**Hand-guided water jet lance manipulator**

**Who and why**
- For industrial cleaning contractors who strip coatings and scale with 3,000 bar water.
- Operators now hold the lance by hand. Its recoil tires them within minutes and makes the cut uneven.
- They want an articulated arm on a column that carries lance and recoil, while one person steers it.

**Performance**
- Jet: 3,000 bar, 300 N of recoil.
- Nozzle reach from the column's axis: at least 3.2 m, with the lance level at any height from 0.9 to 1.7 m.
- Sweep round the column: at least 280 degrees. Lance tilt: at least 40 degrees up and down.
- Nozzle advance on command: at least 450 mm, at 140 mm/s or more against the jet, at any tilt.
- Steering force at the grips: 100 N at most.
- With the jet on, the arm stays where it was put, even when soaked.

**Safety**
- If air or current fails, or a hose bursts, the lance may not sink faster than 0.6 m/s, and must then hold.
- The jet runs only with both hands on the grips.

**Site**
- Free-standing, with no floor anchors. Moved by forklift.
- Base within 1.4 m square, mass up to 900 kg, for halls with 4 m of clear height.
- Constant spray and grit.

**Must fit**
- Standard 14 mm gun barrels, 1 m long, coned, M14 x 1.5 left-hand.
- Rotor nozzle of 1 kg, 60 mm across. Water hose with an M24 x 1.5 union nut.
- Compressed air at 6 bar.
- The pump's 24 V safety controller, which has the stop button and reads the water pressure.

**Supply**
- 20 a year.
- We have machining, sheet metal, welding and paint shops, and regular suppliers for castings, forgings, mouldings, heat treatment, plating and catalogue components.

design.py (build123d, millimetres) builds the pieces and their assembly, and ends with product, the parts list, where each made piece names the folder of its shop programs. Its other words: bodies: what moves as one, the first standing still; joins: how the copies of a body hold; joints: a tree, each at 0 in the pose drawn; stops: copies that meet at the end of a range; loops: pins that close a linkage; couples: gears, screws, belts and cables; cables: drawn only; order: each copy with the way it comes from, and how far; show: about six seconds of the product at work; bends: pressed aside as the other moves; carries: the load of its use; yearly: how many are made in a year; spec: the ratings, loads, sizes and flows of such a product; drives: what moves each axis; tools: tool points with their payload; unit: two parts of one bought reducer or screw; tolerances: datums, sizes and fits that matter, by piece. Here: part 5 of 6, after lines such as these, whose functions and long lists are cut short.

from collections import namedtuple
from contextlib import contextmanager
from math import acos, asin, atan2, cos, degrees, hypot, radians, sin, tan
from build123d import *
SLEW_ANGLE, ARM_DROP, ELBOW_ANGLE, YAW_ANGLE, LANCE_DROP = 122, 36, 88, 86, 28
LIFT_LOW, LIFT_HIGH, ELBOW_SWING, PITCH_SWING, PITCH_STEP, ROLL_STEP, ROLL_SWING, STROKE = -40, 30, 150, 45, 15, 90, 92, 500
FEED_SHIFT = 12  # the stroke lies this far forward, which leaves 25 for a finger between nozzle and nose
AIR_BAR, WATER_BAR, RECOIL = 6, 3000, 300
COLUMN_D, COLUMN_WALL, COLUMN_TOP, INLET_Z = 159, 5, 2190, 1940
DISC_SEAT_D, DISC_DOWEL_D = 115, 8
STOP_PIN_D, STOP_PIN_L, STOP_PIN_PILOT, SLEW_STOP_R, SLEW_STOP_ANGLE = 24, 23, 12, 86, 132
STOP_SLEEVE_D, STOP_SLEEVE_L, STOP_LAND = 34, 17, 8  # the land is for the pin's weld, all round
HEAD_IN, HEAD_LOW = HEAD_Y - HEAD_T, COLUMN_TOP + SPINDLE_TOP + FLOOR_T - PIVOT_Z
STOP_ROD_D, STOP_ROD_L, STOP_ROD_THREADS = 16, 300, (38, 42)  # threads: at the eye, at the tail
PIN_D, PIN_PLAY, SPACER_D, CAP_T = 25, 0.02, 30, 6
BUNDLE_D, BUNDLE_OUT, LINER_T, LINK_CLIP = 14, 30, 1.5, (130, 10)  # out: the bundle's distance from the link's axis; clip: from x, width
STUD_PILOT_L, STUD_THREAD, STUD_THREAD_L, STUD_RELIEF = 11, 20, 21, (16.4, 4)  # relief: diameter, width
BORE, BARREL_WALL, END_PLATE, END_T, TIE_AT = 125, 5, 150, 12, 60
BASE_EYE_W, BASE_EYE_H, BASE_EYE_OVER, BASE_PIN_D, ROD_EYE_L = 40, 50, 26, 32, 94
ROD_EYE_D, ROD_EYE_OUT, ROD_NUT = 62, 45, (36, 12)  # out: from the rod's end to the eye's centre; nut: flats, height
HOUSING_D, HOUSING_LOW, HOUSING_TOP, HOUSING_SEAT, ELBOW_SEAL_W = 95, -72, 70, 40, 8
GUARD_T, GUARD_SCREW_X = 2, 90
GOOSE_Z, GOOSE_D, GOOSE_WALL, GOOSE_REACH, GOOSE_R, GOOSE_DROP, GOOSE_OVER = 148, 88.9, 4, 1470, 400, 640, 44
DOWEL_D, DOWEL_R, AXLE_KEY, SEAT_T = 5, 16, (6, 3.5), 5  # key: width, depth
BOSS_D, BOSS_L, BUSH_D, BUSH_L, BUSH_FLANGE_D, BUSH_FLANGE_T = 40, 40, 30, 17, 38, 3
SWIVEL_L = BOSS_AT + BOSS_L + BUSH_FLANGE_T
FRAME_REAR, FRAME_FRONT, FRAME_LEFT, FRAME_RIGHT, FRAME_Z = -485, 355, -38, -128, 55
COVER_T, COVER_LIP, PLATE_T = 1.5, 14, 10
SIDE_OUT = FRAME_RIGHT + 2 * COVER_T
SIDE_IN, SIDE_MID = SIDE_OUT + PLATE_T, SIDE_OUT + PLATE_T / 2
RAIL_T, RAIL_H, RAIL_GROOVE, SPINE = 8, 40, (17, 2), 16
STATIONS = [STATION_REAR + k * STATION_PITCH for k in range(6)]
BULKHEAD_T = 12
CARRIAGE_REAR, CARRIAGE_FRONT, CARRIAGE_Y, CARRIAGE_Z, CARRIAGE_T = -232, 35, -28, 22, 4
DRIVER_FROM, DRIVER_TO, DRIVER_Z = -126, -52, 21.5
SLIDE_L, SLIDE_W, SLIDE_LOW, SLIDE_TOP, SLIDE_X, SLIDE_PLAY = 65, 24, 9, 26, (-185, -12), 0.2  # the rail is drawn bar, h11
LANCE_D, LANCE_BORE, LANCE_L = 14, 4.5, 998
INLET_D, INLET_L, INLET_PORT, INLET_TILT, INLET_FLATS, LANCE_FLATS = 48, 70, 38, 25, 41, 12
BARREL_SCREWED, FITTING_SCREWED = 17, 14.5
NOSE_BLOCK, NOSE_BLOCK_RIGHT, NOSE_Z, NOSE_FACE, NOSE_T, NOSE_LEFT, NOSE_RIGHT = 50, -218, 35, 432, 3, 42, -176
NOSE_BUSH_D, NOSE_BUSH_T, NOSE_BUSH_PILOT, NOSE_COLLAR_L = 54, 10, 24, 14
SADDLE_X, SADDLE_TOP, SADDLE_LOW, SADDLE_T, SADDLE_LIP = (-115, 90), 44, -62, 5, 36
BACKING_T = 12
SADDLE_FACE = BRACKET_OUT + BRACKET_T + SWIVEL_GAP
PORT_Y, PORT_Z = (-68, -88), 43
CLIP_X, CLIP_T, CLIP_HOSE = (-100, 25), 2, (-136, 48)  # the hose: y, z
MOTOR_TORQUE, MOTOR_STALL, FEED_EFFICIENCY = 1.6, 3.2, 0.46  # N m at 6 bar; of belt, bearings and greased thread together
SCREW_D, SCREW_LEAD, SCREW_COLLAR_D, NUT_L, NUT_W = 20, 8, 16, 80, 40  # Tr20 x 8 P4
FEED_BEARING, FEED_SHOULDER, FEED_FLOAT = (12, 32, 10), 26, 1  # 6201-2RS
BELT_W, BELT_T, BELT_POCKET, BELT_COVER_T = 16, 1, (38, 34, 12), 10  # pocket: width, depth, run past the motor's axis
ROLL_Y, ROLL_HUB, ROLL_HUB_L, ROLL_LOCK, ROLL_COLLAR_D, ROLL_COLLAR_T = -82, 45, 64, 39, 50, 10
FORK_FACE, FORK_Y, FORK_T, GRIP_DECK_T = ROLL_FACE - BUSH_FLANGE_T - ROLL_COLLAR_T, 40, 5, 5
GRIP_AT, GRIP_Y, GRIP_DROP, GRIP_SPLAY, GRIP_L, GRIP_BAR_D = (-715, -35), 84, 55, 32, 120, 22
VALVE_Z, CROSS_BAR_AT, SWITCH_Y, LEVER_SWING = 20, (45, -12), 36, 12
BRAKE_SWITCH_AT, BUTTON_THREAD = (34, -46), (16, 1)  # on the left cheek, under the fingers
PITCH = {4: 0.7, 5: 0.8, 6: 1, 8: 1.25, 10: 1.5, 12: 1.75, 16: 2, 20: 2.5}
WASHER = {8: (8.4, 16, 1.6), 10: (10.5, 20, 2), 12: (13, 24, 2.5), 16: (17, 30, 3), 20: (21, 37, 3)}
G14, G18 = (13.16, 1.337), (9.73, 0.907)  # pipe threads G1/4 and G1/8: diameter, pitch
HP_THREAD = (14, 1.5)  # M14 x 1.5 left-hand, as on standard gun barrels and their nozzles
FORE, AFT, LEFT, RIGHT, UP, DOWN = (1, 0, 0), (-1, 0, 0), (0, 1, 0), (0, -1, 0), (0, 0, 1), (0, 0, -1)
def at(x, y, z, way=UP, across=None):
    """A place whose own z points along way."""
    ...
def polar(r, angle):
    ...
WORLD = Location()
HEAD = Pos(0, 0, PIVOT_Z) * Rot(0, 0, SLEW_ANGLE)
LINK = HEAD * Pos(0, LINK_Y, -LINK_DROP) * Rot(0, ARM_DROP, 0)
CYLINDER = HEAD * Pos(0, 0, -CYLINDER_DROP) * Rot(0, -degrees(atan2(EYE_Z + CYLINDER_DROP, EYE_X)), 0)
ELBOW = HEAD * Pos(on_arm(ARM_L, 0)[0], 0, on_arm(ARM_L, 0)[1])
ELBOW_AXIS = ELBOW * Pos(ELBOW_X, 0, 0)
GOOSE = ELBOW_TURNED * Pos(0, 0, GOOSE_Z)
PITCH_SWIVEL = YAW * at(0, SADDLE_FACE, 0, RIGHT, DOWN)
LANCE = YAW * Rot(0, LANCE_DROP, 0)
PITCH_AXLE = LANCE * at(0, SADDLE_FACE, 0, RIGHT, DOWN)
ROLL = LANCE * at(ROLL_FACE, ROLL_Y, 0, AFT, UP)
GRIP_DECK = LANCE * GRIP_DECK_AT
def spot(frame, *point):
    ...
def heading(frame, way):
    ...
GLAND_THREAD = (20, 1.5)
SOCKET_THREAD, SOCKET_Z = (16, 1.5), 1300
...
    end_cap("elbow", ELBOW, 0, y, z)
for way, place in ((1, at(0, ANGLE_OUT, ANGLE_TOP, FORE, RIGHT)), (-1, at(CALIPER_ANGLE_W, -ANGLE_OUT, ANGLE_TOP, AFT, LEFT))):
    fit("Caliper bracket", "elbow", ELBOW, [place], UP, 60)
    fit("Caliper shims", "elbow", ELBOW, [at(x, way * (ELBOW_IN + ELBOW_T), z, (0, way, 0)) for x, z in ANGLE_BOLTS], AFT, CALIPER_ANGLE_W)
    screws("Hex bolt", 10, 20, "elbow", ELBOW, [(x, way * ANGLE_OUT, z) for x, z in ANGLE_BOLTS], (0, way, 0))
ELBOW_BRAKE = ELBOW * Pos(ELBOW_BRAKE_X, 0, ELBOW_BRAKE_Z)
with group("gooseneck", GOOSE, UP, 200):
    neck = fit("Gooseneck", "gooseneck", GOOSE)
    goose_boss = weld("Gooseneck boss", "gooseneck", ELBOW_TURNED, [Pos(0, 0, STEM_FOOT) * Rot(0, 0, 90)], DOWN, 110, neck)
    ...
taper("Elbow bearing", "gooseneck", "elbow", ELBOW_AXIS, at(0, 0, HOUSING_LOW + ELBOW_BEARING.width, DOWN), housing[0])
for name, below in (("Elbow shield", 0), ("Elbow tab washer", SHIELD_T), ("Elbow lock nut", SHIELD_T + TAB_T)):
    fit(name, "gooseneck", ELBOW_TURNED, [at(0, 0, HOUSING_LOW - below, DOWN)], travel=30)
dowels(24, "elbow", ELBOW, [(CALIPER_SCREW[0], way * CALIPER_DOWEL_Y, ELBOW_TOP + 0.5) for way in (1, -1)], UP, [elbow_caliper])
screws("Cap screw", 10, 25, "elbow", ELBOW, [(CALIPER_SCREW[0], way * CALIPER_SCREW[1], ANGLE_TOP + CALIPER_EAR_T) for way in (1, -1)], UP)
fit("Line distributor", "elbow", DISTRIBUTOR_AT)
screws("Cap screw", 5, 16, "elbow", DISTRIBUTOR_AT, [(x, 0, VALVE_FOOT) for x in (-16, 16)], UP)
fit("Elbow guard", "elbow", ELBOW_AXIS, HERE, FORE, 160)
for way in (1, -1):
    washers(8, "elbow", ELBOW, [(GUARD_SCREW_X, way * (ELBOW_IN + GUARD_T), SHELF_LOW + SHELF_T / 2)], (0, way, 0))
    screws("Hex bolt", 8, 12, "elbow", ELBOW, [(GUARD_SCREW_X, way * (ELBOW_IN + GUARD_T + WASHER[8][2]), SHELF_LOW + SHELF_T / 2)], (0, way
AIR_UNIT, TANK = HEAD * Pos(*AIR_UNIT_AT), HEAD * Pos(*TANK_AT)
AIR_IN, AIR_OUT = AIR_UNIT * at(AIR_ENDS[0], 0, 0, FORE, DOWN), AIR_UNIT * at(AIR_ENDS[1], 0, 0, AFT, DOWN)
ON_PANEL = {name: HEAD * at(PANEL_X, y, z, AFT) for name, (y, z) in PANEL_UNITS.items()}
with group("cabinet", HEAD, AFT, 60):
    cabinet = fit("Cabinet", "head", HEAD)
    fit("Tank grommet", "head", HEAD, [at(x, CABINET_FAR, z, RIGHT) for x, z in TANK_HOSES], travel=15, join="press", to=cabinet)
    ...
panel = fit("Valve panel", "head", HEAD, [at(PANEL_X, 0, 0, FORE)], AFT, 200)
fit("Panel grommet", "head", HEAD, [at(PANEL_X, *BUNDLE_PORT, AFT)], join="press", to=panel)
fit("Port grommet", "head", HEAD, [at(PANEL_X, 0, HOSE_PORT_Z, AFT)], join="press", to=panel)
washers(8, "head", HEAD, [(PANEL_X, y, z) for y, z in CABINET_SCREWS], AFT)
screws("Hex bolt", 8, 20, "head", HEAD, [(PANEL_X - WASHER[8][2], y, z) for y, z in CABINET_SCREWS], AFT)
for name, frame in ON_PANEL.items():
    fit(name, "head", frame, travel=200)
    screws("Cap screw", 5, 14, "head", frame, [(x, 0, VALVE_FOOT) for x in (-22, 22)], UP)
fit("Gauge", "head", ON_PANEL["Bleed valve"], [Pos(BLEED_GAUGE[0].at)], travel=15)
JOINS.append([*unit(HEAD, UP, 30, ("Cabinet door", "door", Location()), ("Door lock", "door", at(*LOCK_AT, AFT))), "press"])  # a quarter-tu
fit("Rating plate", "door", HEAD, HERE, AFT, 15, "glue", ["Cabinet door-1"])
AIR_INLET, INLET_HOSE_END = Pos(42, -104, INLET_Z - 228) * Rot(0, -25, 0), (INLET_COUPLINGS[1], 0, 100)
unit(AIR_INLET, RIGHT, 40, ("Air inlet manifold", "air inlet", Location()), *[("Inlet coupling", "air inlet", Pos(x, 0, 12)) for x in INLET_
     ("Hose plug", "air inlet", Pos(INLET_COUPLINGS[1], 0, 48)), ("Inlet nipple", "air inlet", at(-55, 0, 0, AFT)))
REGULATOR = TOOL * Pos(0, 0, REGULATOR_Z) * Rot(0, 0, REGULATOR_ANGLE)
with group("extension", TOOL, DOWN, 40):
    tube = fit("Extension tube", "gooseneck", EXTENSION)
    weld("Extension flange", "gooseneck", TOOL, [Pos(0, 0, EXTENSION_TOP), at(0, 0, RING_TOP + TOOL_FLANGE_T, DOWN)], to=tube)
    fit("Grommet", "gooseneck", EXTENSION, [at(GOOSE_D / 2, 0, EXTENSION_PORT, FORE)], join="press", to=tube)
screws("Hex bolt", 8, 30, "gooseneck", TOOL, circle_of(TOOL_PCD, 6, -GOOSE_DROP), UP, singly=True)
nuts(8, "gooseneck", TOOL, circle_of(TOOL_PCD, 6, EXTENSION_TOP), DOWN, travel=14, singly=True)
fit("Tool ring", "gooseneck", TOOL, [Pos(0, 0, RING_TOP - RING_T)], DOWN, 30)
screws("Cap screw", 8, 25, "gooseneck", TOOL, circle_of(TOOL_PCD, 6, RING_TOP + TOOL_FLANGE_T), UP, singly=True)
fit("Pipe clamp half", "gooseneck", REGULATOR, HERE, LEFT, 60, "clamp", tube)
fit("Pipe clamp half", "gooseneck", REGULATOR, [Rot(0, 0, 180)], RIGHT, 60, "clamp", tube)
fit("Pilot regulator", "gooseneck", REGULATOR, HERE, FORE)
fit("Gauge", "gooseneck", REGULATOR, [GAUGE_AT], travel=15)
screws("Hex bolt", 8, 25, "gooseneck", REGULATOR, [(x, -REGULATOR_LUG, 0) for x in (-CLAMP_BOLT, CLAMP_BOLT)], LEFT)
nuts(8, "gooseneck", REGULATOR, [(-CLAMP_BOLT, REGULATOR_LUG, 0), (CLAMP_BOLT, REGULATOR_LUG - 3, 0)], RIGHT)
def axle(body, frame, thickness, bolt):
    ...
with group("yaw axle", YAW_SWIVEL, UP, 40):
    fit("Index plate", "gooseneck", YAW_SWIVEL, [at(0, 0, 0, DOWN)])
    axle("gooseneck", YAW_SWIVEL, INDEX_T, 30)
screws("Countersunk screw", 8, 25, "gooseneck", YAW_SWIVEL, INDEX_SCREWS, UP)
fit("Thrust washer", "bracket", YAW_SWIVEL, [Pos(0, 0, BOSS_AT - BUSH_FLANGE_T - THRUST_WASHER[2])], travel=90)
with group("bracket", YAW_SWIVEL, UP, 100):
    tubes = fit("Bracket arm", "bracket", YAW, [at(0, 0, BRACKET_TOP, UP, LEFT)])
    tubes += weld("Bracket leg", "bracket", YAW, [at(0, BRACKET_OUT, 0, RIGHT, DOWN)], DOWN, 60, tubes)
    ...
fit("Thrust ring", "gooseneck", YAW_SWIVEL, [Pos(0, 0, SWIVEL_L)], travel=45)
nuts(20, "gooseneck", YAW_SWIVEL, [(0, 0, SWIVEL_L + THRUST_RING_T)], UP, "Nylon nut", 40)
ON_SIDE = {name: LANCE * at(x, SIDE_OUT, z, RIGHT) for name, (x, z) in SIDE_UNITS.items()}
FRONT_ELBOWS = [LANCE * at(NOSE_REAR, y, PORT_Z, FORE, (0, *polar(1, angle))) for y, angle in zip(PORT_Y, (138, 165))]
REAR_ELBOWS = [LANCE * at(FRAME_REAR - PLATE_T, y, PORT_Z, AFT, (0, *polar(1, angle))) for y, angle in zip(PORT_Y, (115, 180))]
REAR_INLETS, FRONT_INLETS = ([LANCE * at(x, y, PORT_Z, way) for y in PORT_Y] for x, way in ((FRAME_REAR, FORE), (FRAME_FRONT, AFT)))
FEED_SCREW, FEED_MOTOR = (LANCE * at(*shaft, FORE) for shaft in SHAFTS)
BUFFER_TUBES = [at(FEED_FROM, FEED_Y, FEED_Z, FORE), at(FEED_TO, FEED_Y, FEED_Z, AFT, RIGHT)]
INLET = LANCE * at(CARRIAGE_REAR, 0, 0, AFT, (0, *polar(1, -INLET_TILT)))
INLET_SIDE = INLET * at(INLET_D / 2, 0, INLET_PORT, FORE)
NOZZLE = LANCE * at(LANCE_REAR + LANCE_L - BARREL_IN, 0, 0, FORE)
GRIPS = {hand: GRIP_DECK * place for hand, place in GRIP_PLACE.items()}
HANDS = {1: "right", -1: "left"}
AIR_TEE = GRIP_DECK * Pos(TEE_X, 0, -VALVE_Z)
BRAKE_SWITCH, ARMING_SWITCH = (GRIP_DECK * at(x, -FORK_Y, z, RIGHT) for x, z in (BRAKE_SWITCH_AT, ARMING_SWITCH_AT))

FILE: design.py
with group("lance module", PITCH_SWIVEL, DOWN, 100):
    fit("Side plate", "lance", LANCE)
    with group("feed screw", LANCE, LEFT, 70):
        feed_screw, feed_nut = unit(WORLD, UP, 0, ("Feed screw", "feed screw", FEED_SCREW), ("Feed nut", "carriage", LANCE))
        feed_stops = []
        for x, way, place in zip(BULKHEADS, (-1, 1), BUFFER_TUBES):
            with group(f"buffer {len(feed_stops) + 1}", LANCE, (way, 0, 0), 200):
                buffer_tube = fit("Buffer tube", "lance", LANCE, [place])
                feed_stops += fit("Feed buffer", "lance", LANCE, [place * Pos(0, 0, BUFFER_SEAT)], travel=15, join="press", to=buffer_tube)
            if way < 0:
                tail = Pos(0, 0, SCREW_TAIL)
                JOINS.append([unit(FEED_SCREW, DOWN, 20, ("Feed bearing inner ring", "feed screw", tail), ("Feed bearing outer ring", "lance", tail))[0], feed_screw, "press"])
            fit("Bulkhead", "lance", LANCE, [Pos(x, 0, 0)], (way, 0, 0), 120)
            screws("Cap screw", 4, 20, "lance", LANCE, [(x + way * BULKHEAD_T / 2, y, z) for y, z in BUFFER_SCREWS], (way, 0, 0))
    screws("Countersunk screw", 6, 20, "lance", LANCE, [(x, SIDE_OUT, z) for x in BULKHEADS for z in BULKHEAD_SCREWS], RIGHT)
    with group("rear end", LANCE, AFT, 40):
        fit("Rear end", "lance", LANCE, [at(FRAME_REAR - PLATE_T, 0, 0, FORE)])
        fit("Small elbow", "lance", WORLD, REAR_ELBOWS, travel=20, singly=True)
        fit("Straight fitting", "lance", WORLD, REAR_INLETS, travel=10)
        roll_hub = fit("Roll hub", "lance", ROLL, travel=20)
        screws("Button screw", 5, 20, "lance", LANCE, [(FRAME_REAR, y, z) for y, z in ROLL_HUB_SCREWS], FORE)
        fit("Swivel bush", "lance", ROLL, [at(0, 0, BUSH_FLANGE_T, DOWN)], UP, 30, "press", roll_hub)
        fit("Swivel bush", "lance", ROLL, [at(0, 0, -ROLL_HUB_L - PLATE_T - BUSH_FLANGE_T)], DOWN, 30, "press", roll_hub)
        fit("Roll spindle", "handlebar", ROLL, travel=90)
        fit("Pivot shims", "handlebar", ROLL, [Pos(0, 0, ROLL_TIP)], DOWN, 15)
        fit("Roll stop", "handlebar", ROLL, [Pos(0, 0, ROLL_TIP - CAP_T)], DOWN, 15)
        screws("Cap screw", 6, 16, "handlebar", ROLL, [(x, y, ROLL_TIP - CAP_T) for x, y in ROLL_STOP_SCREWS], DOWN)
        KNOB_AT = at(ROLL_HUB / 2, 0, ROLL_LOCK_Z, FORE)
        unit(ROLL, FORE, 30, ("Knob plunger", "lance", KNOB_AT), ("Knob pin", "roll pin", KNOB_AT))
    screws("Cap screw", 5, 20, "lance", LANCE, [(FRAME_REAR - PLATE_T, y, z) for y, z in END_SCREWS[:2] + CORNER_SCREWS[2:]], AFT)
    with group("front end", LANCE, FORE, 80):
        fit("Front end", "lance", LANCE, [at(FRAME_FRONT, 0, 0, FORE)])
        fit("Straight fitting", "lance", WORLD, FRONT_INLETS, travel=10)
    screws("Cap screw", 5, 20, "lance", LANCE, [(NOSE_REAR, y, z) for y, z in CORNER_SCREWS[2:]], FORE)
    with group("rail", LANCE, LEFT, 50):
        fit("Spine", "lance", LANCE)
        fit("Rail", "lance", LANCE, HERE, LEFT, 20)
        screws("Cap screw", 4, 20, "lance", LANCE, [(x, FRAME_LEFT - RAIL_GROOVE[1], z) for x, z in RAIL_SCREWS], LEFT)
    screws("Cap screw", 5, 20, "lance", LANCE, [(FRAME_REAR - PLATE_T, *END_SCREWS[2])], AFT)
    screws("Cap screw", 4, 20, "lance", LANCE, [(FRAME_REAR - PLATE_T, y, z) for y, z in RAIL_END_SCREWS], AFT)
    for name, frame in ON_SIDE.items():
        fit(name, "lance", frame, travel=30)
    screws("Cap screw", 5, 16, "lance", LANCE, [(x, SIDE_OUT - VALVE_FOOT, z) for x, z in SIDE_UNIT_SCREWS], RIGHT)
    with group("nose block", LANCE, FORE, 60):
        nose_block = fit("Nose block", "lance", LANCE)
        bearing("Feed bearing", "feed screw", "lance", FEED_SCREW, at(0, 0, FEED_BEARING[2], DOWN), nose_block[0], 20)
        motor = unit(FEED_MOTOR, DOWN, 50, ("Feed motor", "lance", Location()), ("Motor shaft", "motor shaft", Location()))
        screws("Cap screw", 4, 25, "lance", LANCE, [(POCKET_FLOOR, y, z) for y, z in MOTOR_SCREWS], FORE)
    screws("Cap screw", 5, 35, "lance", LANCE, [(POCKET_FLOOR, *END_SCREWS[0])], FORE)
    screws("Cap screw", 5, 70, "lance", LANCE, [(NOSE_FRONT, y, z) for y, z in END_SCREWS[1:]], FORE)
    pulleys = []
    for body, frame in (("feed screw", FEED_SCREW), ("motor shaft", FEED_MOTOR)):
        open_steps[-1].append({"put": copies("Pulley key", body, frame), "path": [heading(frame, (4, 0, 0)), heading(frame, (0, 0, 40))]})
        pulleys += fit("Feed pulley", body, frame, travel=45)
        fit("End washer", body, frame, [Pos(0, 0, PULLEY_FRONT)], travel=15)
        screws("Button screw", 5, 12, body, frame, [(0, 0, PULLEY_FRONT + END_WASHER[2])], UP)
    feed_belt = copies("Feed belt", "lance", LANCE)
    open_steps[-1].append({"put": feed_belt, "in_place": "wound"})  # it goes on together with its pulleys
    fit("Belt cover", "lance", LANCE, HERE, FORE, 20)
    screws("Button screw", 5, 20, "lance", LANCE, [(NOSE_FRONT + BELT_COVER_T, y, z) for y, z in BELT_COVER_SCREWS], FORE)
    fit("Slide", "carriage", LANCE, [Pos(x, 0, 0) for x in SLIDE_X], UP, 50)
    for x in SLIDE_X:
        fit("Slide", "carriage", LANCE, [Pos(x, 0, 0) * Rot(0, 180, 0)], DOWN, 50)
    fit("Carriage", "carriage", LANCE, HERE, LEFT, 90)
    screws("Button screw", 4, 12, "carriage", LANCE, [(x, CARRIAGE_Y + CARRIAGE_T, z) for x, z in SLIDE_SCREWS], LEFT)
    screws("Button screw", 6, 12, "carriage", LANCE, [(x, y, DRIVER_Z + CARRIAGE_T) for x, y in DRIVER_SCREWS], UP)
    for way, name, second in zip((1, -1), ("Top", "Bottom"), BAR_SCREWS):
        fit("Brush bar", "lance", LANCE, [at(0, BRUSH_BAR_Y, way * BRUSH_BAR_Z, (0, 0, way))], travel=40)
        screws("Cap screw", 5, 20, "lance", LANCE, [(FRAME_REAR - PLATE_T, BRUSH_BAR_Y, way * BRUSH_BAR_Z), (FRAME_REAR - PLATE_T, *second)], AFT)
        screws("Cap screw", 5, 20, "lance", LANCE, [(NOSE_REAR, BRUSH_BAR_Y, way * BRUSH_BAR_Z)], FORE)
        JOINS.append([*unit(LANCE, (0, 0, way), 40, (f"{name} brush", "lance", Location()), (f"{name} bristles", "lance", Location())), "crimp"])
        fit(f"{name} cover", "lance", LANCE, HERE, (0, 0, way), 30)
        screws("Button screw", 4, 16, "lance", LANCE, [(x, FRAME_LEFT, way * BRUSH_BAR_Z) for x in STATIONS], LEFT)
        screws("Cap screw", 5, 10, "lance", LANCE, [(x, y, way * FRAME_Z) for x, y in COVER_TOP_SCREWS], (0, 0, way))
    fit("Small elbow", "lance", WORLD, FRONT_ELBOWS, travel=20, singly=True)
    fit("Front guard", "lance", LANCE, HERE, RIGHT, 120)
    fit("Rear guard", "lance", LANCE, HERE, RIGHT, 90)
    with group("nose", LANCE, FORE, 90):
        fit("Nose", "lance", LANCE)
        nose_bush = fit("Nose bush", "lance", LANCE, [at(NOSE_FACE, 0, 0, FORE)], travel=20)
        screws("Button screw", 4, 12, "lance", LANCE, [(NOSE_FACE - NOSE_T, y, z) for y, z in NOSE_BUSH_SCREWS], AFT)
        fit("Nose collar", "lance", LANCE, [at(NOSE_FACE + NOSE_BUSH_T, 0, 0, FORE)], travel=25, join="snap", to=nose_bush)
    for way in (1, -1):
        screws("Button screw", 5, 12, "lance", LANCE, [(x, SIDE_MID, way * (FRAME_Z + GUARD_T)) for x in GUARD_SCREWS], (0, 0, way))
        screws("Button screw", 5, 12, "lance", LANCE, [(x, y, way * (NOSE_Z + NOSE_T)) for x, y in NOSE_SCREWS], (0, 0, way))
    fit("Hose clip", "lance", LANCE, [Pos(x, 0, 0) for x in CLIP_X], travel=20)
    screws("Button screw", 5, 12, "lance", LANCE, [(x, SIDE_MID, FRAME_Z + CLIP_T) for x in CLIP_X], UP)
    fit("Stand-off", "lance", LANCE, [at(x, SIDE_OUT, z, RIGHT) for x, z in SADDLE_SCREWS], travel=20)
    with group("saddle", LANCE, RIGHT, 50):
        fit("Saddle", "lance", LANCE)
        fit("Saddle backing", "lance", LANCE, HERE, LEFT, 50)
        axle("lance", PITCH_AXLE, SADDLE_T + BACKING_T, 40)
        pitch_friction = fit("Friction washer", "lance", PITCH_AXLE, travel=95)
    pitch_stops = fit("Pitch stop", "lance", LANCE, [at(x, SADDLE_FACE, z, RIGHT) for x, z in SADDLE_SCREWS[:2]], travel=15)
    screws("Cap screw", 8, 100, "lance", LANCE, [(x, SADDLE_FACE - PITCH_STOP_L, z) for x, z in SADDLE_SCREWS[:2]], RIGHT)
    washers(8, "lance", LANCE, [(x, SADDLE_FACE, z) for x, z in SADDLE_SCREWS[2:]], RIGHT)
    screws("Cap screw", 8, 80, "lance", LANCE, [(x, SADDLE_FACE - WASHER[8][2], z) for x, z in SADDLE_SCREWS[2:]], RIGHT)
    with group("fork", LANCE, AFT, 30):
        fork = fit("Right fork half", "handlebar", LANCE)
        fork += weld("Left fork half", "handlebar", LANCE, HERE, LEFT, 20, fork)
        weld("Grip deck", "handlebar", GRIP_DECK, to=fork)
    screws("Cap screw", 6, 14, "handlebar", LANCE, [(FORK_FACE - FORK_T, ROLL_Y + y, z) for z, y in FORK_SCREWS], AFT, singly=True)
    fit("Cross bar", "handlebar", GRIP_DECK, [at(CROSS_BAR_AT[0], FORK_T - FORK_Y, CROSS_BAR_AT[1], LEFT)], FORE, 50)
    fit("Air tee", "handlebar", AIR_TEE, travel=20)
    for hand, frame in GRIPS.items():
        screws("Cap screw", 8, 20, "handlebar", GRIP_DECK, [(CROSS_BAR_AT[0], hand * FORK_Y, CROSS_BAR_AT[1])], (0, hand, 0))
        unit(frame, FORE, 80, ("Lever valve", "handlebar", Location()), ("Valve lever", f"{HANDS[hand]} lever", Location()))
        screws("Button screw", 6, 16, "handlebar", frame, [(x, y, DECK_UNDER) for x, y in VALVE_SCREWS], DOWN)
        bar = fit("Grip bar", "handlebar", frame, [at(VALVE_END, 0, 0, FORE)], travel=35)
        screws("Countersunk screw", 6, 25, "handlebar", frame, [GRIP_SCREW_AT], UP)
        fit("Grip", "handlebar", frame, [at(0, 0, 0, FORE)], travel=GRIP_L + 10, join="press", to=bar)
        unit(frame, UP, 50, ("Rod switch", "handlebar", Pos(0, -hand * SWITCH_Y, 0)), ("Switch rod", "handlebar", at(VALVE_END, -hand * SWITCH_Y, -4, FORE)))
        screws("Button screw", 4, 12, "handlebar", frame, [(x, y - hand * SWITCH_Y, DECK_UNDER) for x, y in SWITCH_SCREWS], DOWN)
    fit("Brake switch", "handlebar", BRAKE_SWITCH, travel=30)
    fit("Arming switch", "handlebar", ARMING_SWITCH, travel=30)
SPRINGS_TOP = SWIVEL_L + SEAT_T + DISC_SPRINGS * DISC_SPRING_H
fit("Spring seat", "lance", PITCH_AXLE, [Pos(0, 0, SWIVEL_L)], travel=45)
for k in range(1, DISC_SPRINGS, 2):
    for way in (DOWN, UP):  # rim to rim
        fit("Disc spring", "lance", PITCH_AXLE, [at(0, 0, SWIVEL_L + SEAT_T + k * DISC_SPRING_H, way)], UP, 40)
nuts(20, "lance", PITCH_AXLE, [(0, 0, SPRINGS_TOP)], UP, "Nylon nut", 40)
with group("inlet", INLET, UP, 30):
    fit("Inlet block", "carriage", INLET)
    fit("Blanking plug", "carriage", INLET, [Pos(0, 0, INLET_L)], travel=20)
    adapter = fit("Hose adapter", "carriage", INLET_SIDE, travel=20)
    fit("Dust cap", "carriage", INLET_SIDE, travel=25, join="press", to=adapter)
fit("Gland nut", "carriage", LANCE, [at(CARRIAGE_REAR + CARRIAGE_T, 0, 0, FORE)], LEFT, 50)
fit("Lance barrel", "carriage", LANCE, [at(LANCE_REAR, 0, 0, FORE)], travel=730)
unit(NOZZLE, UP, 40, ("Nozzle inlet", "carriage", Location()), ("Nozzle body", "carriage", Location()), ("Nozzle rotor", "rotor", Location()))


# ================================================================ Hoses and leads
# Carrier air, 6 bar from the works' main: inlet manifold, up the column, shut-off valve and filter regulator, check valve, tank, flow amplifier,
#   blocking valve, balance cylinder. It floats the arm at 4.8 bar. A branch ahead of the check valve feeds the brake valve, which has two solenoids.
#   The first opens both calipers and the rod lock, which springs close. The second holds the blocking valve open, brakes on or off, so that a leak is made up.
#   The sheathed bundle in the link takes three tubes to the elbow: the elbow caliper's, and supply and balance pilot of the regulator on the extension.
# Both solenoids lie in series with two pressure switches: the supply's opens under 5.5 bar, and that on the amplifier's outlet under 3.5. So a lost pilot tube
#   or a burst hose shuts the cylinder's air in and locks the rod, and until then the blocking valve's air fuse keeps the arm under 0.5 m/s.
#   The fuse stands wide open in work, so that the arm can be lowered by hand at its full speed.
#   A window switch reads the cylinder itself, by a line from behind the blocking valve. The brakes open only within 0.2 bar of the pressure at which the arm floats,
#   which is set on it at commissioning: 45 N at the lance, up or down.
# Lock-out: the shut-off valve vents the brake valve, so all brakes set and the lance's dump valve drops; the check valve dumps the tank.
#   The bleed valve in the cabinet then empties the cylinder against the rod lock, and its gauge shows when that is done.
# Lance air, 6 bar by a hose of its own: supply block, dump valve, feed valve, air motor. The two lever valves pilot the feed valve; let go, it vents the motor, whose brake closes.
#   Each way's exhaust goes back to the throttle block, which sets its speed. Feeding 45 degrees up against the jet takes 460 of the screw's 580 N.
#   The recoil can't run away with the lance: it turns the motor with under 0.2 N m.
# Control, 24 V and 1 A from the pump's safety controller, which stands apart with its stop button and reads the water pressure in the hose:
#   the two rod switches (two channels each), the brake switch, the arming switch and the dump valve (0.1 A), each by its own lead to the control plug;
#   the two solenoids (0.1 A each) and the four pressure switches, by one lead down the column to the control socket.
#   To position: the carrier is free only while the brake switch is held, and the jet is locked out meanwhile. Only a fresh press counts, made when the water
#   has stood under 10 bar for a second. So neither the end of a jet nor the return of air or current frees the arm.
#   To jet: when the brake line's switch reads empty, the arming switch arms one shot for 5 s. Each rod must then be drawn toward its own grip, both within 0.5 s.
#   Letting go of either stops the jet and disarms it; the brakes stay set.
#   The stop button, a broken lead or the supply's switch stops the jet, sets the brakes, and drops the dump valve, which vents the feed.
def via(body, frame, *points):
    return [(body, Vector(spot(frame, *point))) for point in points]


def out_of(body, frame, port, lead):
    """From a socket's mouth, straight on."""
    mouth, way, _ = port
    return via(body, frame, mouth, Vector(mouth) + Vector(way) * lead)


def into(body, frame, port, lead):
    return out_of(body, frame, port, lead)[::-1]


def hose(d, stations, radius=None):
    """A line through its corners, each rounded as far as its neighbours leave room."""
    points = [point for _, point in stations]
    runs = [b - a for a, b in zip(points, points[1:])]
    ways = [run.normalized() for run in runs]
    wish = [0, *[(radius or 8 * d) * tan(radians(a.get_angle(b)) / 2) for a, b in zip(ways, ways[1:])], 0]
    room = [min(1, run.length / max(a + b, 1e-6)) for run, a, b in zip(runs, wish, wish[1:])]
    setback = [0, *[t * min(a, b) for t, a, b in zip(wish[1:], room, room[1:])], 0]
    through = []
    for k, way in enumerate(ways):
        for body, point in ((stations[k][0], points[k] + way * setback[k]), (stations[k + 1][0], points[k + 1] - way * setback[k + 1])):
            if not through or (point - Vector(through[-1][1])).length > 2:
                through.append([body, tuple(point), tuple(way)])
    return {"d": d, "finish": "black rubber", "through": through}


def coil(aside):
    """The control leads hang side by side under the grips."""
    return via("lance", LANCE, *[(x, y + aside, z) for x, y, z in [(-730, -100, -190), (-756, -100, -356), (-720, -100, -388), (-672, -100, -338), (-638, -100, -225), (-666, -100, -160),
                                                                    (-712, -108, -195), (-722, -106, -270), (-724, -106, -300)]])


def elbow_port(size):
    return elbow_mouth(*size), FORE, size[0]


AT_AMPLIFIER, AT_CHECK, AT_BRAKE, AT_BLEED = ON_PANEL.values()
AT_FEED, AT_THROTTLE, AT_SUPPLY, AT_DUMP = ON_SIDE.values()
LINE_OFFSETS = [polar(3, angle) for angle in (-90, 90)]
LEAD_OFFSET = 10  # beside the air hose, in column and spindle
AT_BLOCKING, BIGHT_Z = CYLINDER * BLOCKING_AT, -388  # the cylinder's lines hang in the head, in bights that the lift draws out


def to_cylinder(k):
    """One of three thin lines, from the brake valve through the port and round its bight."""
    port, y, z, aside = BRAKE_VALVE[1][CYLINDER_LINES[k]], -22 + 3 * k, -264 - 5 * k, -36 + 5 * k
    return (out_of("head", AT_BRAKE, port, 152 + 6 * k) + via("head", HEAD, (-155.5, -34 + 5 * k, -225 - 6 * k), (-112, y, z), (-48, y, z), (-48, aside, BIGHT_Z + 24), (18 - 5 * k, aside, BIGHT_Z + 24))
            + via("cylinder", AT_BLOCKING, (-aside, 28 + 6 * k, 20)))

CARRIER_LINES = [
    hose(10, out_of("air inlet", AIR_INLET, (INLET_HOSE_END, UP, 10), 25) + via("base", WORLD, (0, -144, INLET_Z - 68), (0, -144, INLET_Z), (0, -101, INLET_Z), (0, 0, INLET_Z), (0, 0, INLET_Z + 90))
         + via("head", HEAD, (0, 0, HEAD_LOW), (0, 0, -350), (-22, 45, -300), (-10, 140, -296), (-66, 128, -200)) + into("head", AIR_IN, elbow_port(LARGE_ELBOW), 30), 45),
    hose(10, out_of("head", AIR_OUT, elbow_port(LARGE_ELBOW), 90) + via("head", HEAD, (-170, 140, -312), (-10, 150, -305), (2, 88, -282), (-25, 14, -275)) + into("head", AT_CHECK, CHECK_VALVE[1]["in"], 71)),
    hose(10, out_of("head", AT_CHECK, CHECK_VALVE[1]["out"], 50) + via("head", HEAD, (TANK_HOSES[0][0], -107, -130), (TANK_HOSES[0][0], -107, TANK_HOSES[0][1])) + into("head", TANK, TANK_PORTS[0], 47), 42),
    hose(10, out_of("head", TANK, TANK_PORTS[1], 47) + into("head", AT_AMPLIFIER, AMPLIFIER[1]["in"], 110), 42),
    hose(10, out_of("head", AT_AMPLIFIER, AMPLIFIER[1]["out"], 95) + via("head", HEAD, (-35, -10, -255), (-35, -60, BIGHT_Z), (38, -60, BIGHT_Z))
         + into("cylinder", AT_BLOCKING, elbow_port(BLOCKING_VALVE), 34), 35),
    hose(6, out_of("head", AT_CHECK, CHECK_VALVE[1]["branch"], 50) + into("head", AT_BRAKE, BRAKE_VALVE[1]["in"], 50)),
    hose(6, out_of("head", AT_BRAKE, BRAKE_VALVE[1]["brake"], 50) + into("head", SLEW_BRAKE, SLEW_BRAKE_PORT, 41), 30),
    *[hose(6, out_of("head", AT_BRAKE, BRAKE_VALVE[1][port], 35) + into("head", AT_AMPLIFIER, AMPLIFIER[1][port], 40)[1:], 28) for port in ("pilot", "sense")],
    hose(6, out_of("head", AT_BRAKE, BRAKE_VALVE[1]["lead"], 125) + via("head", HEAD, (-102, -100, -238), (-102, -52, -238), (-135, -40, -296), (-125, -2, -284), (-50, -2, -284), (*polar(LEAD_OFFSET, 90 - SLEW_ANGLE), -325),
                                                                         (*polar(LEAD_OFFSET, 90 - SLEW_ANGLE), HEAD_LOW))
         + via("base", WORLD, (0, LEAD_OFFSET, INLET_Z)) + into("base", CONTROL_SOCKET, SOCKET_PORT, COLUMN_D / 2 + SOCKET_PORT[0][2] - LEAD_OFFSET), 25),
    hose(4, out_of("head", AT_BRAKE, BRAKE_VALVE[1]["bleed"], 30) + into("head", AT_BLEED, BLEED_VALVE[1]["in"], 30)),
    *[hose(4, to_cylinder(k) + into("cylinder", AT_BLOCKING, port, 14 + 6 * k), 14) for k, port in enumerate(BLOCKING_PORTS)],
    hose(4, to_cylinder(2) + via("cylinder", AT_BLOCKING, (-13.5, 40, 20), (-13.5, -30, 20))  # tied to the other two at the blocking valve
         + via("cylinder", CYLINDER, (240, -12, -71), (330, -26, -68), (400, -26, -84), (432, -22, -88)) + into("cylinder", LOCK_FRAME, LOCK_PORT, 42), 14),
    hose(BUNDLE_D, out_of("head", AT_BRAKE, BRAKE_VALVE[1]["bundle"], 77) + via("head", HEAD, (-60, *BUNDLE_PORT), (5, -200, -85))  # a bow beside the link's eye gives the lift its slack
         + via("link", LINK, (100, -BUNDLE_OUT, 0), (LINK_SLOTS[0] - 35, -BUNDLE_OUT, 0), (LINK_SLOTS[0] + 47, 0, 0), (LINK_SLOTS[1] - 47, 0, 0), (LINK_SLOTS[1] + 60, 0, -39))
         + via("elbow", ELBOW, (-5, -95, -172)) + into("elbow", DISTRIBUTOR_AT, DISTRIBUTOR[1]["bundle"], 66), 50),
    hose(4, out_of("elbow", DISTRIBUTOR_AT, DISTRIBUTOR[1]["brake"], 26) + via("elbow", ELBOW, (34, -52, -42), (30, -96, -36)) + into("elbow", ELBOW_BRAKE, ELBOW_BRAKE_PORT, 28), 16),
    *[hose(4, out_of("elbow", DISTRIBUTOR_AT, DISTRIBUTOR[1][f"line {k}"], 20) + via("elbow", ELBOW_AXIS, (-56 + 12 * k, 14 + 10 * k, -116), (u, v, -116), (u, v, HOUSING_LOW))
           + via("gooseneck", GOOSE, (u, v, -40), (u, v, u), (GOOSE_REACH - 0.6 * GOOSE_R, v, u), (GOOSE_REACH + u, v, -0.6 * GOOSE_R))
           + via("gooseneck", REGULATOR, (-v, u, 60), (-v, u, u - 29), (-v, -72 - v, u - 29)) + into("gooseneck", REGULATOR, port, 48 + v), 16)
      for k, ((u, v), port) in enumerate(zip(LINE_OFFSETS, REGULATOR_PORTS))],
]
THROUGH_BULKHEADS = [(FEED_FROM - 11, 28), (FEED_FROM + 10, 28), (FEED_FROM + 45, PORT_Z), (FEED_TO - 45, PORT_Z), (FEED_TO - 10, 28), (FEED_TO + 11, 28)]  # x, z
LANCE_LINES = [
    hose(8, out_of("lance", AT_SUPPLY, SUPPLY_BLOCK[1]["in"], 20) + via("lance", LANCE, (-505, -145, -70), (-600, -138, -215), (-662, -132, -342), (-720, -132, -396), (-762, -132, -364), (-728, -132, -192), (-668, -132, -150))
         + via("lance", LANCE, (-634, -140, -225), (-674, -142, -338), (-740, -142, -352), (-712, -142, -268), (-697, -142, -235))),
    hose(8, out_of("lance", AT_SUPPLY, SUPPLY_BLOCK[1]["bar"], 20) + via("lance", LANCE, (-500, -145, -42), (-600, -124, -185), (-670, -120, -324), (-718, -120, -378), (-752, -120, -344), (-728, -112, -200))
         + via("handlebar", GRIP_DECK, (-10, 16, -95)) + into("handlebar", AIR_TEE, TEE_PORTS[0], 38), 36),
    *[hose(8, out_of("handlebar", AIR_TEE, TEE_PORTS[hand], 23) + into("handlebar", frame, LEVER_VALVE_PORTS[0], 16)[1:]) for hand, frame in GRIPS.items()],
    hose(8, out_of("handlebar", GRIPS[1], LEVER_VALVE_PORTS[1], 52) + via("handlebar", LANCE, (-606, ROLL_Y - 14, 20), (-625, ROLL_Y - 14, -135)) + via("lance", LANCE, (-520, -140, -62), (-510, -140, 15), (-460, *CLIP_HOSE), (80, *CLIP_HOSE))
         + into("lance", AT_FEED, FEED_VALVE[1]["pilot in"], 30), 30),
    hose(8, out_of("handlebar", GRIPS[-1], LEVER_VALVE_PORTS[1], 52) + via("handlebar", LANCE, (-606, ROLL_Y + 14, 20), (-630, ROLL_Y + 6, -148)) + via("lance", LANCE, (-560, -116, -56), (-530, -156, -10))
         + into("lance", REAR_ELBOWS[1], elbow_port(SMALL_ELBOW), 36), 30),
    hose(8, via("lance", REAR_INLETS[1], STRAIGHT_PORT[0]) + via("lance", FRONT_INLETS[1], STRAIGHT_PORT[0])),
    hose(8, out_of("lance", FRONT_ELBOWS[1], elbow_port(SMALL_ELBOW), 44) + into("lance", AT_FEED, FEED_VALVE[1]["pilot out"], 30)),
    hose(8, out_of("lance", FRONT_ELBOWS[0], elbow_port(SMALL_ELBOW), 16) + via("lance", LANCE, (362, -156, 68)) + into("lance", AT_FEED, FEED_VALVE[1]["exhaust out"], 30)),
    hose(8, out_of("lance", REAR_INLETS[0], STRAIGHT_PORT, 9) + via("lance", LANCE, *[(x, -76, z) for x, z in THROUGH_BULKHEADS]) + into("lance", FRONT_INLETS[0], STRAIGHT_PORT, 9), 24),
    hose(8, out_of("lance", AT_FEED, FEED_VALVE[1]["exhaust in"], 30) + via("lance", LANCE, (80, -147, 38), (-130, -147, 38)) + into("lance", AT_THROTTLE, THROTTLE_BLOCK[1]["exhaust in"], 30)),
    hose(8, out_of("lance", AT_THROTTLE, THROTTLE_BLOCK[1]["exhaust out"], 30) + via("lance", LANCE, (-420, -158, 76)) + into("lance", REAR_ELBOWS[0], elbow_port(SMALL_ELBOW), 32)),
    hose(8, out_of("lance", AT_SUPPLY, SUPPLY_BLOCK[1]["out"], 30) + into("lance", AT_DUMP, DUMP_VALVE[1]["in"], 30)),
    hose(8, out_of("lance", AT_DUMP, DUMP_VALVE[1]["out"], 15) + via("lance", LANCE, (-85, -139, -43), (85, -139, -43)) + into("lance", AT_FEED, FEED_VALVE[1]["in"], 26)),
    hose(8, out_of("lance", AT_FEED, FEED_VALVE[1]["motor out"], 33) + via("lance", LANCE, (114, -196, 28)) + into("lance", FEED_MOTOR, MOTOR_PORTS[0], 28), 25),
    hose(8, out_of("lance", FEED_MOTOR, MOTOR_PORTS[1], 30) + via("lance", LANCE, (260, -165, -80)) + into("lance", AT_FEED, FEED_VALVE[1]["motor in"], 120), 32),
    hose(4, out_of("lance", AT_DUMP, DUMP_VALVE[1]["lead"], 250) + via("lance", LANCE, (-560, -152, -130), (-640, -134, -128), (-685, -116, -155), (-708, -118, -215), (-716, -108.6, -270), (-719, -108.6, -300)), 40),
    hose(4, out_of("handlebar", ARMING_SWITCH, BUTTON_PORT, 15) + via("handlebar", GRIP_DECK, (21, -12, -100)) + coil(10)[:-2] + via("lance", LANCE, (-728, -99, -240), (-729, -103.4, -280), (-729, -103.4, -300)), 20),
    *[hose(5, out_of("handlebar", frame * Pos(0, -hand * SWITCH_Y, 0), SWITCH_PORT, 22) + via("handlebar", GRIP_DECK, (28, 6 * hand, 42), (28, 6 * hand, -100)) + coil(-5.2 * hand), 20)
      for hand, frame in GRIPS.items()],
    hose(5, out_of("handlebar", BRAKE_SWITCH, BUTTON_PORT, 18) + via("handlebar", GRIP_DECK, (28, 0, -100)) + coil(0), 20),
]
for name, cable in (("Air plug", LANCE_LINES[0]), ("Control plug", LANCE_LINES[-1])):
    _, end, way = cable["through"][-1]
    fit(name, "lance", WORLD, [at(*end, way, tuple(Vector(way).cross(Vector(UP))))], travel=40)

# ================================================================ What each piece is made of, or bought as
YELLOW, DARK, GREY, BRIGHT, ZINC, ALU = "#f5d20a paint", "#3d414b paint", "#a3a39c paint", "stainless steel", "zinc steel", "aluminium"
S235, S355, S304, S420, AL6061, CRMO = "mild steel S235", "structural steel S355", "stainless steel 304", "stainless steel 420", "aluminium 6061-T6", "alloy steel 42CrMo4"
MADE = [
    (S235, "#62646b paint", "Deck, Skirt, Corner post, Middle post, Runner, Foot boss"),
    (S235, DARK, "Base plate, Strut, Column, Column flange"),
    (S235, YELLOW, "Slew flange, Disc flange, Head floor, Head near side, Head far side, Head back, Head front, Head boss, Stop block, Arm end, Arm lug, Link eye, "
                   "Elbow web, Top shelf, Low shelf, Gooseneck, Gooseneck end, Gooseneck flange, Tool ring"),
    (S355, YELLOW, "Slew sleeve, Arm tube, Arm hub, Stop boss, Stop pin, Link tube, Link plug, Elbow side, Elbow housing, Elbow spindle, Gooseneck boss"),
    (S235, GREY, "Extension tube, Extension flange"),
    (S235, "#55565a paint", "Bracket arm, Bracket leg, Bracket end, Index lug, Swivel boss"),
    (CRMO, ZINC, "Slew spindle, Head pin, Elbow pin, Link pin, Lug pin, Base pin, Link stud"),
    (CRMO, "chrome", "Piston rod"),
    (S235, ZINC, "Pin cap, Base cap, Link cap, Head spacer, Elbow spacer, Hub spacer, Lug spacer, Link spacer, Elbow stop, Brake bracket, Caliper bracket, "
                 "Base eye, Cylinder rear plate, Cylinder front plate"),
    (S235, "blackened steel", "Distance tube"),
    (S304, BRIGHT, "Slew disc, Elbow disc, Elbow guard, Index plate, Spring seat, Saddle, Pitch stop, Top cover, Bottom cover, Front guard, Rear guard, Nose, Nose collar, Carriage, Stop rod, Thrust ring, "
                   "Roll spindle, Roll stop, Right fork half, Left fork half, Grip deck"),
    (S304, BRIGHT, "Front end, Nose block, Belt cover"),  # their weight balances the handlebar
    (S420, BRIGHT, "Swivel axle"),
    (AL6061, ALU, "Valve panel, Cylinder rear cap, Cylinder front cap, Cylinder barrel, Piston, Stand-off, Side plate, Bulkhead, Buffer tube, Spine, Brush bar, Rail, Rear end, Saddle backing, Roll hub, Cross bar, Grip bar"),
    ("phosphor bronze", "bronze", "Stop guide, Rod bush, Swivel bush, Friction bush"),
    ("acetal (POM)", "white plastic", "Nose bush, Slide"),
]


def thread(male, size, start, end):
    d, pitch = size if isinstance(size, tuple) else (size, PITCH[size])
    return {"male": male, "d": d, "pitch": pitch, "from": start, "to": end}


def male(size, z0, z1):
    return [thread(True, size, (0, 0, z0), (0, 0, z1))]


def female(size, z0, z1):
    return [thread(False, size, (0, 0, z0), (0, 0, z1))]


def inside(bores):
    return [thread(False, (b.d, b.pitch), b.at, tuple(Vector(b.at) + Vector(b.along) * b.depth)) for b in bores if b.pitch]


def bought(what, finish, material, grams, threads=()):
    return {"bought": what, "finish": finish, "material": material, "grams": grams, **({"threads": list(threads)} if threads else {})}


BLACK, RUBBER, LIGHT = "black plastic", "black rubber", "#dcdcd8 paint"
AIR_SERVICE = "air service unit G1/4 10 bar: lockable venting shut-off valve, filter regulator with backflow, gauge"
ENCLOSURE = "sheet steel enclosure 250 x 400 x 180 IP66 with door and lock"
NOZZLE_NAME = "rotor nozzle 3000 bar, M14 x 1.5 LH, with eddy-current brake"
SLEW_CALIPER = "disc brake caliper 15 kN for a disc of 6, tandem thruster, spring-applied, air-released at 5 bar, self-centring, sintered pads"
ELBOW_CALIPER = "disc brake caliper 13 kN for a disc of 6, tandem side thruster, spring-applied, air-released at 5 bar, self-centring, sintered pads"
BUFFER = "buffer ring 40 x 16 x 15, polyurethane 95 Shore A bonded between steel plates"
AIR_MOTOR = "reversible geared air motor 0.2 kW, stainless, two ports, 1.6 N m at 1200 rpm, 3.2 at stall, with a spring brake of 4 N m that either port frees, keyed shaft 12"
LEAD_SCREW = "lead screw Tr20 x 8 P4, rolled stainless, ends machined and keyed, with greased bronze nut in a floating housing"
STRIP_BRUSH = "strip brush 838 x 32, nylon bristles 0.3, flat back"
ROD_SWITCH = "rod-lever safety switch 24 V 2 A IP67, trips one way only, two positive-opening channels"
ROLLER_BEARING = "sealed spherical roller bearing BS2-2205-2RS/C3, 25 x 52 x 23"
MANIFOLD = "air inlet manifold G1/2 with quick couplings"
PIECES = {name: {"folder": name.lower().replace(" ", "_").replace("-", "_"), "material": material, "finish": finish} for material, finish, names in MADE for name in names.split(", ")}
PIECES["Piston"]["threads"] = inside(PISTON_HOLES)
PIECES["Piston rod"]["threads"] = male(PISTON_THREAD, -22, -4) + inside(PISTON_ROD_HOLES)
PIECES["Link stud"]["threads"] = male(STUD_THREAD, STUD_TAIL, STUD_NECK) + inside(LINK_STUD_HOLES)
PIECES["Stop rod"]["threads"] = male(STOP_ROD_D, -STOP_ROD_THREADS[0], 0) + male(STOP_ROD_D, -STOP_ROD_L, STOP_ROD_THREADS[1] - STOP_ROD_L)
PIECES |= {name: {"bought": norm, "finish": BRIGHT if "screw" in name else ZINC} for name, norm in STANDARD.items()}
PIECES |= {
    "Dowel": {"bought": f"ISO2338 {DOWEL_D}x8", "finish": BRIGHT},
    **{f"Dowel {size}": {"bought": f"ISO2338 {size}", "finish": BRIGHT} for size in (f"{DISC_DOWEL_D}x16", f"{DISC_DOWEL_D}x24", f"{JAW_DOWEL_D}x24")},
    "Tie rod": {"bought": f"ROD M10x{TIE_L}"},
    "Cap seal": {"bought": "ORING 118x3.5", "material": "rubber NBR"},
    "Piston seal": bought("low-friction piston lip seal 125 x 115 x 7", RUBBER, "rubber NBR", 12),
    "Base bearing inner ring": {"bought": "BEARING 6004"},
    "Base bearing outer ring": {"bought": "BEARING 6004", "finish": "blackened steel"},
    "Pivot bearing inner ring": bought(ROLLER_BEARING, "steel", "steel", 140),
    "Pivot bearing outer ring": bought(ROLLER_BEARING, "blackened steel", "steel", 120),
    "Slew bearing cone": bought("tapered roller bearing 32013, 65 x 100 x 23", "steel", "steel", 420),
    "Slew bearing cup": bought("tapered roller bearing 32013, 65 x 100 x 23", "steel", "steel", 210),
    "Elbow bearing cone": bought("tapered roller bearing 32010, 50 x 80 x 20", "steel", "steel", 240),
    "Elbow bearing cup": bought("tapered roller bearing 32010, 50 x 80 x 20", "steel", "steel", 130),
    "Slew seal": bought("lip seal 80 x 100 x 10", RUBBER, "rubber NBR", 45),
    "Elbow seal": bought("lip seal 60 x 80 x 8", RUBBER, "rubber NBR", 25),
    "Slew lock nut": bought("lock nut KM13, M65 x 2", "steel", "steel", 200, female((65, 2), 0, 12)),
    "Elbow lock nut": bought("lock nut KM10, M50 x 1.5", "steel", "steel", 140, female((50, 1.5), 0, 12)),
    "Slew tab washer": bought("tab washer MB13", "steel", "steel", 30),
    "Elbow tab washer": bought("tab washer MB10", "steel", "steel", 16),
    "Grease nipple": bought("grease nipple DIN 71412 M6", ZINC, "steel", 3, male(6, 0, -5.5)),
    "Levelling foot": bought("levelling foot 76, M20 x 150", ZINC, "steel", 620, male(20, 24, 150)),
    "Grommet": bought("grommet for a hole of 20", RUBBER, "rubber EPDM", 3),
    "Panel grommet": bought("grommet for a hole of 24", RUBBER, "rubber EPDM", 3),
    "Port grommet": bought("grommet for a hole of 60", RUBBER, "rubber EPDM", 18),
    "Tank grommet": bought("grommet for a hole of 16", RUBBER, "rubber EPDM", 2),
    "Floor grommet": bought("grommet for a hole of 12", RUBBER, "rubber EPDM", 1),
    "Vent plug": bought("vent plug for a hole of 12", RUBBER, "rubber EPDM", 1),
    "Hose clip": bought("hose clip 8 for a screw M5", "#b9b9b4 plastic", "PA6", 2),
    "Link clip": bought("figure-of-eight strap tie for 34 and 14", BLACK, "PA6", 3) | {"flexible": True},
    "Slot liner": bought("edge-protecting grommet for a slot of 18 x 70", RUBBER, "rubber EPDM", 3),
    "Control socket": bought("panel socket M12, 8 poles, 24 V 2 A IP67, thread M16 x 1.5", "nickel", "brass", 25, male(SOCKET_THREAD, 0, -12)),
    "Hose gland": bought("cable gland M20 x 1.5, grips 7 to 13", BLACK, "PA6", 10, male(GLAND_THREAD, 0, -8)),
    "Elbow shield": bought("sheet sealing ring for bearing 32010", ZINC, "steel", 12),
    "Stem key": bought("parallel key DIN 6885 A, 14 x 9 x 80", "steel", "steel", 77),
    "Straight fitting": bought("push-in fitting G1/8, 8", "nickel", "brass", 12, male(G18, 0, -STUD_L[G18])),
    "Heavy washer": bought("heavy washer DIN 7349, 13 x 30 x 6", ZINC, "steel", 27),
    "Pivot shims": bought("pack of shim rings DIN 988, 25 x 35, 0 to 2 thick in steps of 0.1, chosen to fit", "steel", "steel", 4),
    "Base shims": bought("pack of shim rings 20 x 26, 0 to 2 thick in steps of 0.1, chosen to fit", "steel", "steel", 2),
    "Caliper shims": bought("pack of shim rings 10 x 28, stainless, 0 to 2 thick in steps of 0.1, chosen to fit", BRIGHT, "stainless steel", 4),
    "Stop buffer": bought(BUFFER, "#d8d4c4 plastic", "TPU", 12),
    "Buffer plate": bought(BUFFER, ZINC, "steel", 24),
    "Stop sleeve": bought("polyurethane buffer sleeve 34 x 24 x 17, 95 Shore A", "#4a4a48 plastic", "TPU", 10),
    "Stop rod eye": bought("rod end bearing 16, M16 female", ZINC, "steel", 210, female(16, -STOP_EYE_L, 28 - STOP_EYE_L)),
    "Cylinder rod eye": bought("rod end bearing 25, M24 x 2 male", ZINC, "steel", 560, male(ROD_EYE_THREAD, -ROD_EYE_L, -ROD_EYE_D / 2)),
    "Rod nut": bought("thin nut ISO 8675, M24 x 2", ZINC, "steel", 55, female(ROD_EYE_THREAD, 0, ROD_NUT[1])),
    "Guide band": bought("piston guide band 125 x 9.5 x 1.5, split", "brown plastic", "PTFE", 12) | {"flexible": True},
    "Rod boot": bought("rubber rod boot 70 x 90", RUBBER, "rubber NBR", 100),
    "Rod lock": bought("rod lock for a rod of 30, holds 10 kN both ways by self-tightening wedges, spring-applied, air-released at 4 bar, with wiper", ALU, "steel", 2100, inside(LOCK_THREADS)),
    "Blocking valve": bought("2/2 blocking valve G1/4, shuts both ways unless piloted, with hose-burst air fuse that trips at 370 l/min, push-in 10, pilot and cylinder tapping 4", BLACK, "brass", 80, male(G14, 0, -7)),
    "Vent silencer": bought("filter silencer G1/4 with elbow", "#4a4a48 plastic", "brass", 60, male(G14, 0, -7)),
    "Large elbow": bought("push-in elbow G1/4, 10", BLACK, "brass", 25, male(G14, 0, -7)),
    "Small elbow": bought("push-in elbow G1/8, 8", "nickel", "brass", 18, male(G18, 0, -STUD_L[G18])),
    "Slew caliper": bought(SLEW_CALIPER, ZINC, "steel", 4000, inside(SLEW_CALIPER_THREADS)),
    "Slew brake pad": bought(SLEW_CALIPER, "#3a3430 plastic", "friction lining", 50),
    "Elbow caliper": bought(ELBOW_CALIPER, ZINC, "steel", 2700),
    "Elbow brake pad": bought(ELBOW_CALIPER, "#3a3430 plastic", "friction lining", 50),
    "Cabinet": bought(ENCLOSURE, LIGHT, "steel", 4500),
    "Cabinet door": bought(ENCLOSURE, LIGHT, "steel", 1700),
    "Door lock": bought(ENCLOSURE, BLACK, "PA6", 40),
    "Rating plate": bought("self-adhesive rating plate 90 x 90, anodised", "#8d8d88 paint", "aluminium", 17),
    "Air service unit": bought(AIR_SERVICE, "#e8e8e2 paint", "aluminium", 900, inside(AIR_UNIT_THREADS)),
    "Shut-off knob": bought(AIR_SERVICE, "#dd9f18 plastic", "PA6", 30),
    "Regulator knob": bought(AIR_SERVICE, BLACK, "PA6", 25),
    "Filter bowl": bought(AIR_SERVICE, "#cfcdb8 plastic", "PC", 110, male(BOWL_THREAD, 0, 10) + female(G14, -106, -96)),
    "Bowl drain": bought(AIR_SERVICE, BLACK, "PA6", 10, male(G14, 0, 8)),
    "Air tank": bought("air receiver 6 l, 11 bar, with drain cock", YELLOW, "steel", 4200, inside(TANK_THREADS)),
    "Tank drain": bought("air receiver 6 l, 11 bar, with drain cock", "nickel", "brass", 70, male(G14, 0, 8)),
    "Flow amplifier": bought("pilot-operated precision regulator G1/2, 10 bar", ALU, "aluminium", 600),
    "Check valve": bought("check valve block G1/2, 10 bar, branch on the inlet side; it dumps its outlet when the inlet falls under 2 bar", ALU, "aluminium", 250),
    "Brake valve": bought("valve terminal 10 bar: two 3/2 solenoid valves 24 V 2.4 W, vented without current, three pressure switches, one differential window switch, multi-tube port",
                          ALU, "aluminium", 950),
    "Bleed valve": bought("hand bleed valve G1/8, 10 bar, with silencer and gauge port", ALU, "aluminium", 180, inside(BLEED_GAUGE)),
    "Line distributor": bought("multi-tube connector, 14 to 3 x 4", ALU, "aluminium", 80),
    "Air inlet manifold": bought(MANIFOLD, "#1e8fd5 paint", "aluminium", 130),
    "Inlet coupling": bought(MANIFOLD, "brass", "brass", 70),
    "Hose plug": bought(MANIFOLD, "nickel", "brass", 60),
    "Inlet nipple": bought(MANIFOLD, "brass", "brass", 25),
    "Pipe clamp half": bought("pipe clamp DIN 3567, 89", ZINC, "steel", 160),
    "Pilot regulator": bought("pilot regulator G1/8, lockable, its knob's stop set at 5.2 bar, with bracket", BLACK, "aluminium", 160, inside(GAUGE_THREAD)),
    "Gauge": bought("pressure gauge 40, G1/8, 10 bar", "chrome", "steel", 60, male(G18, 0, -6)),
    "Friction washer": bought("friction washer 45 x 80 x 6, oil-impregnated lining, friction 0.13 to 0.17 wet or dry", "brown plastic", "friction lining", 40),
    "Thrust washer": bought("thrust washer 26 x 44 x 1.5, self-lubricating", "#8d8d88 plastic", "acetal (POM)", 2),
    "Disc spring": bought("disc spring DIN 2093, 40 x 20.4 x 2", BRIGHT, "stainless spring steel 301", 14),

    "Index plunger": bought("cam-action index plunger 8, M16 x 1.5", BRIGHT, "stainless steel", 75, male(PLUNGER_THREAD, 0, PLUNGER_GAP - PLUNGER_SEAT)),
    "Index pin": bought("cam-action index plunger 8, M16 x 1.5", BLACK, "stainless steel", 40),
    "Knob plunger": bought("spring index plunger 6, M12 x 1.5, with knob", "blackened steel", "stainless steel", 25, male(KNOB_THREAD, 0, -KNOB_NOSE)),
    "Knob pin": bought("spring index plunger 6, M12 x 1.5, with knob", BLACK, "stainless steel", 18),
    "Feed motor": bought(AIR_MOTOR, BRIGHT, "stainless steel", 1700, inside(MOTOR_THREADS)),
    "Motor shaft": bought(AIR_MOTOR, BRIGHT, "stainless steel", 120, inside(SHAFT_THREAD)),
    "Feed screw": bought(LEAD_SCREW, BRIGHT, "stainless steel", 1620, inside(SHAFT_THREAD)),
    "Feed nut": bought(LEAD_SCREW, ALU, "aluminium", 500, inside(NUT_THREADS)),
    "Feed bearing inner ring": {"bought": "BEARING 6201"},
    "Feed bearing outer ring": {"bought": "BEARING 6201"},
    "Feed pulley": bought("timing pulley T5, 18 teeth, for a belt of 16, bore 12 with keyway", ALU, "aluminium", 30),
    "Pulley key": bought("parallel key DIN 6885 A, 4 x 4 x 12", "steel", "steel", 1),
    "Feed belt": bought("timing belt T5, 250 x 16, polyurethane with steel cord", "#d8d4c4 plastic", "TPU", 10) | {"flexible": True},
    "End washer": bought("large washer ISO 7093, M5", BRIGHT, "stainless steel", 2),
    "Feed buffer": bought("polyurethane buffer ring 42 x 30 x 10, 95 Shore A", "#4a4a48 plastic", "TPU", 8),
    **{f"{name} brush": bought(STRIP_BRUSH, BLACK, "PA6", 50) for name in ("Top", "Bottom")},
    **{f"{name} bristles": bought(STRIP_BRUSH, BLACK, "PA6", 25) | {"flexible": True} for name in ("Top", "Bottom")},
    "Feed valve": bought("5/3 air-piloted valve G1/8, spring-centred, both outlets vented in the centre", ALU, "aluminium", 190),
    "Dump valve": bought("3/2 solenoid dump valve G1/8, 24 V 2.4 W IP67, outlet vented without current, with lead", "brass", "aluminium", 160),
    "Throttle block": bought("twin exhaust throttle block G1/8, with silencer", "brass", "aluminium", 220),
    "Supply block": bought("air distributor G1/4, three ways", "brass", "aluminium", 130),
    "Lever valve": bought("3/2 hand lever valve G1/8 for a handlebar of 22, spring return", ALU, "aluminium", 220, inside(LEVER_VALVE_THREADS)),
    "Valve lever": bought("3/2 hand lever valve G1/8 for a handlebar of 22, spring return", BLACK, "PA6", 30),
    "Grip": bought("rubber grip 22 x 120 with flange", "#38383a rubber", "rubber EPDM", 70),
    "Rod switch": bought(ROD_SWITCH, "#27356e paint", "zinc", 130, inside(SWITCH_THREADS)),
    "Switch rod": bought(ROD_SWITCH, BRIGHT, "stainless steel", 10, male(5, 0, -6)),
    "Brake switch": bought("hold-to-run mushroom button M16 x 1, spring return, 24 V 2 A IP67, with lead", BLACK, "stainless steel", 25, male(BUTTON_THREAD, 0, -10)),
    "Arming switch": bought("shrouded push button M16 x 1, spring return, 24 V 2 A IP67, with lead", BRIGHT, "stainless steel", 25, male(BUTTON_THREAD, 0, -10)),
    "Air tee": bought("push-in tee 8 with stud M6", "nickel", "brass", 35, male(6, 0, -GRIP_DECK_T)),
    "Air plug": bought("quick-coupling plug 7.2, push-in 8", "brass", "brass", 25),
    "Control plug": bought("plug M16, 14 poles, 24 V 3 A IP67, five cable entries", "#27356e plastic", "PA6", 35),
    "Lance barrel": bought("standard gun barrel 14 x 4.5, 1 m, cold-drawn 316L, coned, M14 x 1.5 LH, 3000 bar", BRIGHT, "stainless steel 316", 1080,
                           male(HP_THREAD, CONE_L, LANCE_THREADS[0]) + male(HP_THREAD, LANCE_L - LANCE_THREADS[1], LANCE_L - CONE_L)),
    "Inlet block": bought("high-pressure tee M14 x 1.5 LH, 17-4PH, autofrettaged, 3000 bar", BRIGHT, "stainless steel", 840, inside(INLET_PORTS)),
    "Gland nut": bought("lock nut M14 x 1.5 LH", BRIGHT, "stainless steel 316", 25, female(HP_THREAD, 0, 12)),
    "Blanking plug": bought("blanking plug M14 x 1.5 LH with cone, 3000 bar", "chrome", "stainless steel 316", 170, male(HP_THREAD, 0, 0.5 - FITTING_SCREWED)),
    "Hose adapter": bought("hose adapter M14 x 1.5 LH to M24 x 1.5, 3000 bar", BRIGHT, "stainless steel 316", 110, male(HP_THREAD, 0, 0.5 - FITTING_SCREWED)),
    "Dust cap": bought("dust cap 24", "white plastic", "LDPE", 3),
    "Nozzle inlet": bought(NOZZLE_NAME, BRIGHT, "stainless steel 316", 50, female(HP_THREAD, 0, BARREL_SCREWED)),
    "Nozzle body": bought(NOZZLE_NAME, "#2c2c2e paint", "stainless steel 316", 750),
    "Nozzle rotor": bought(NOZZLE_NAME, BRIGHT, "stainless steel 316", 250),
}


def joint(name, kind, on, moves, frame, point, axis, span=None, **more):
    return {"name": name, "type": kind, "on": on, "moves": moves, "at": spot(frame, *point), "axis": heading(frame, axis), **({"range": span} if span else {}), **more}


def placed(name, piece):
    return [place * piece for place in PLACES[name]]


ORIGIN = (0, 0, 0)
SLEW_SWING = 180 - 2 * degrees(asin((STOP_PIN_D + STOP_SLEEVE_D) / 4 / SLEW_STOP_R))
LIFT = [LIFT_LOW + ARM_DROP, LIFT_HIGH + ARM_DROP]
FEED = [FEED_SHIFT - STROKE / 2, FEED_SHIFT + STROKE / 2]
BALANCE_FORCE = AIR_BAR / 10 * 3.14 * BORE ** 2 / 4  # 7.4 kN
FEED_GEARING = 6283 * FEED_EFFICIENCY / SCREW_LEAD  # N at the nut for each N m of the motor: 580 N running, 1,160 at stall
BRAKES = {"slew": ("head", SLEW_BRAKE), "elbow": ("elbow", ELBOW_BRAKE)}
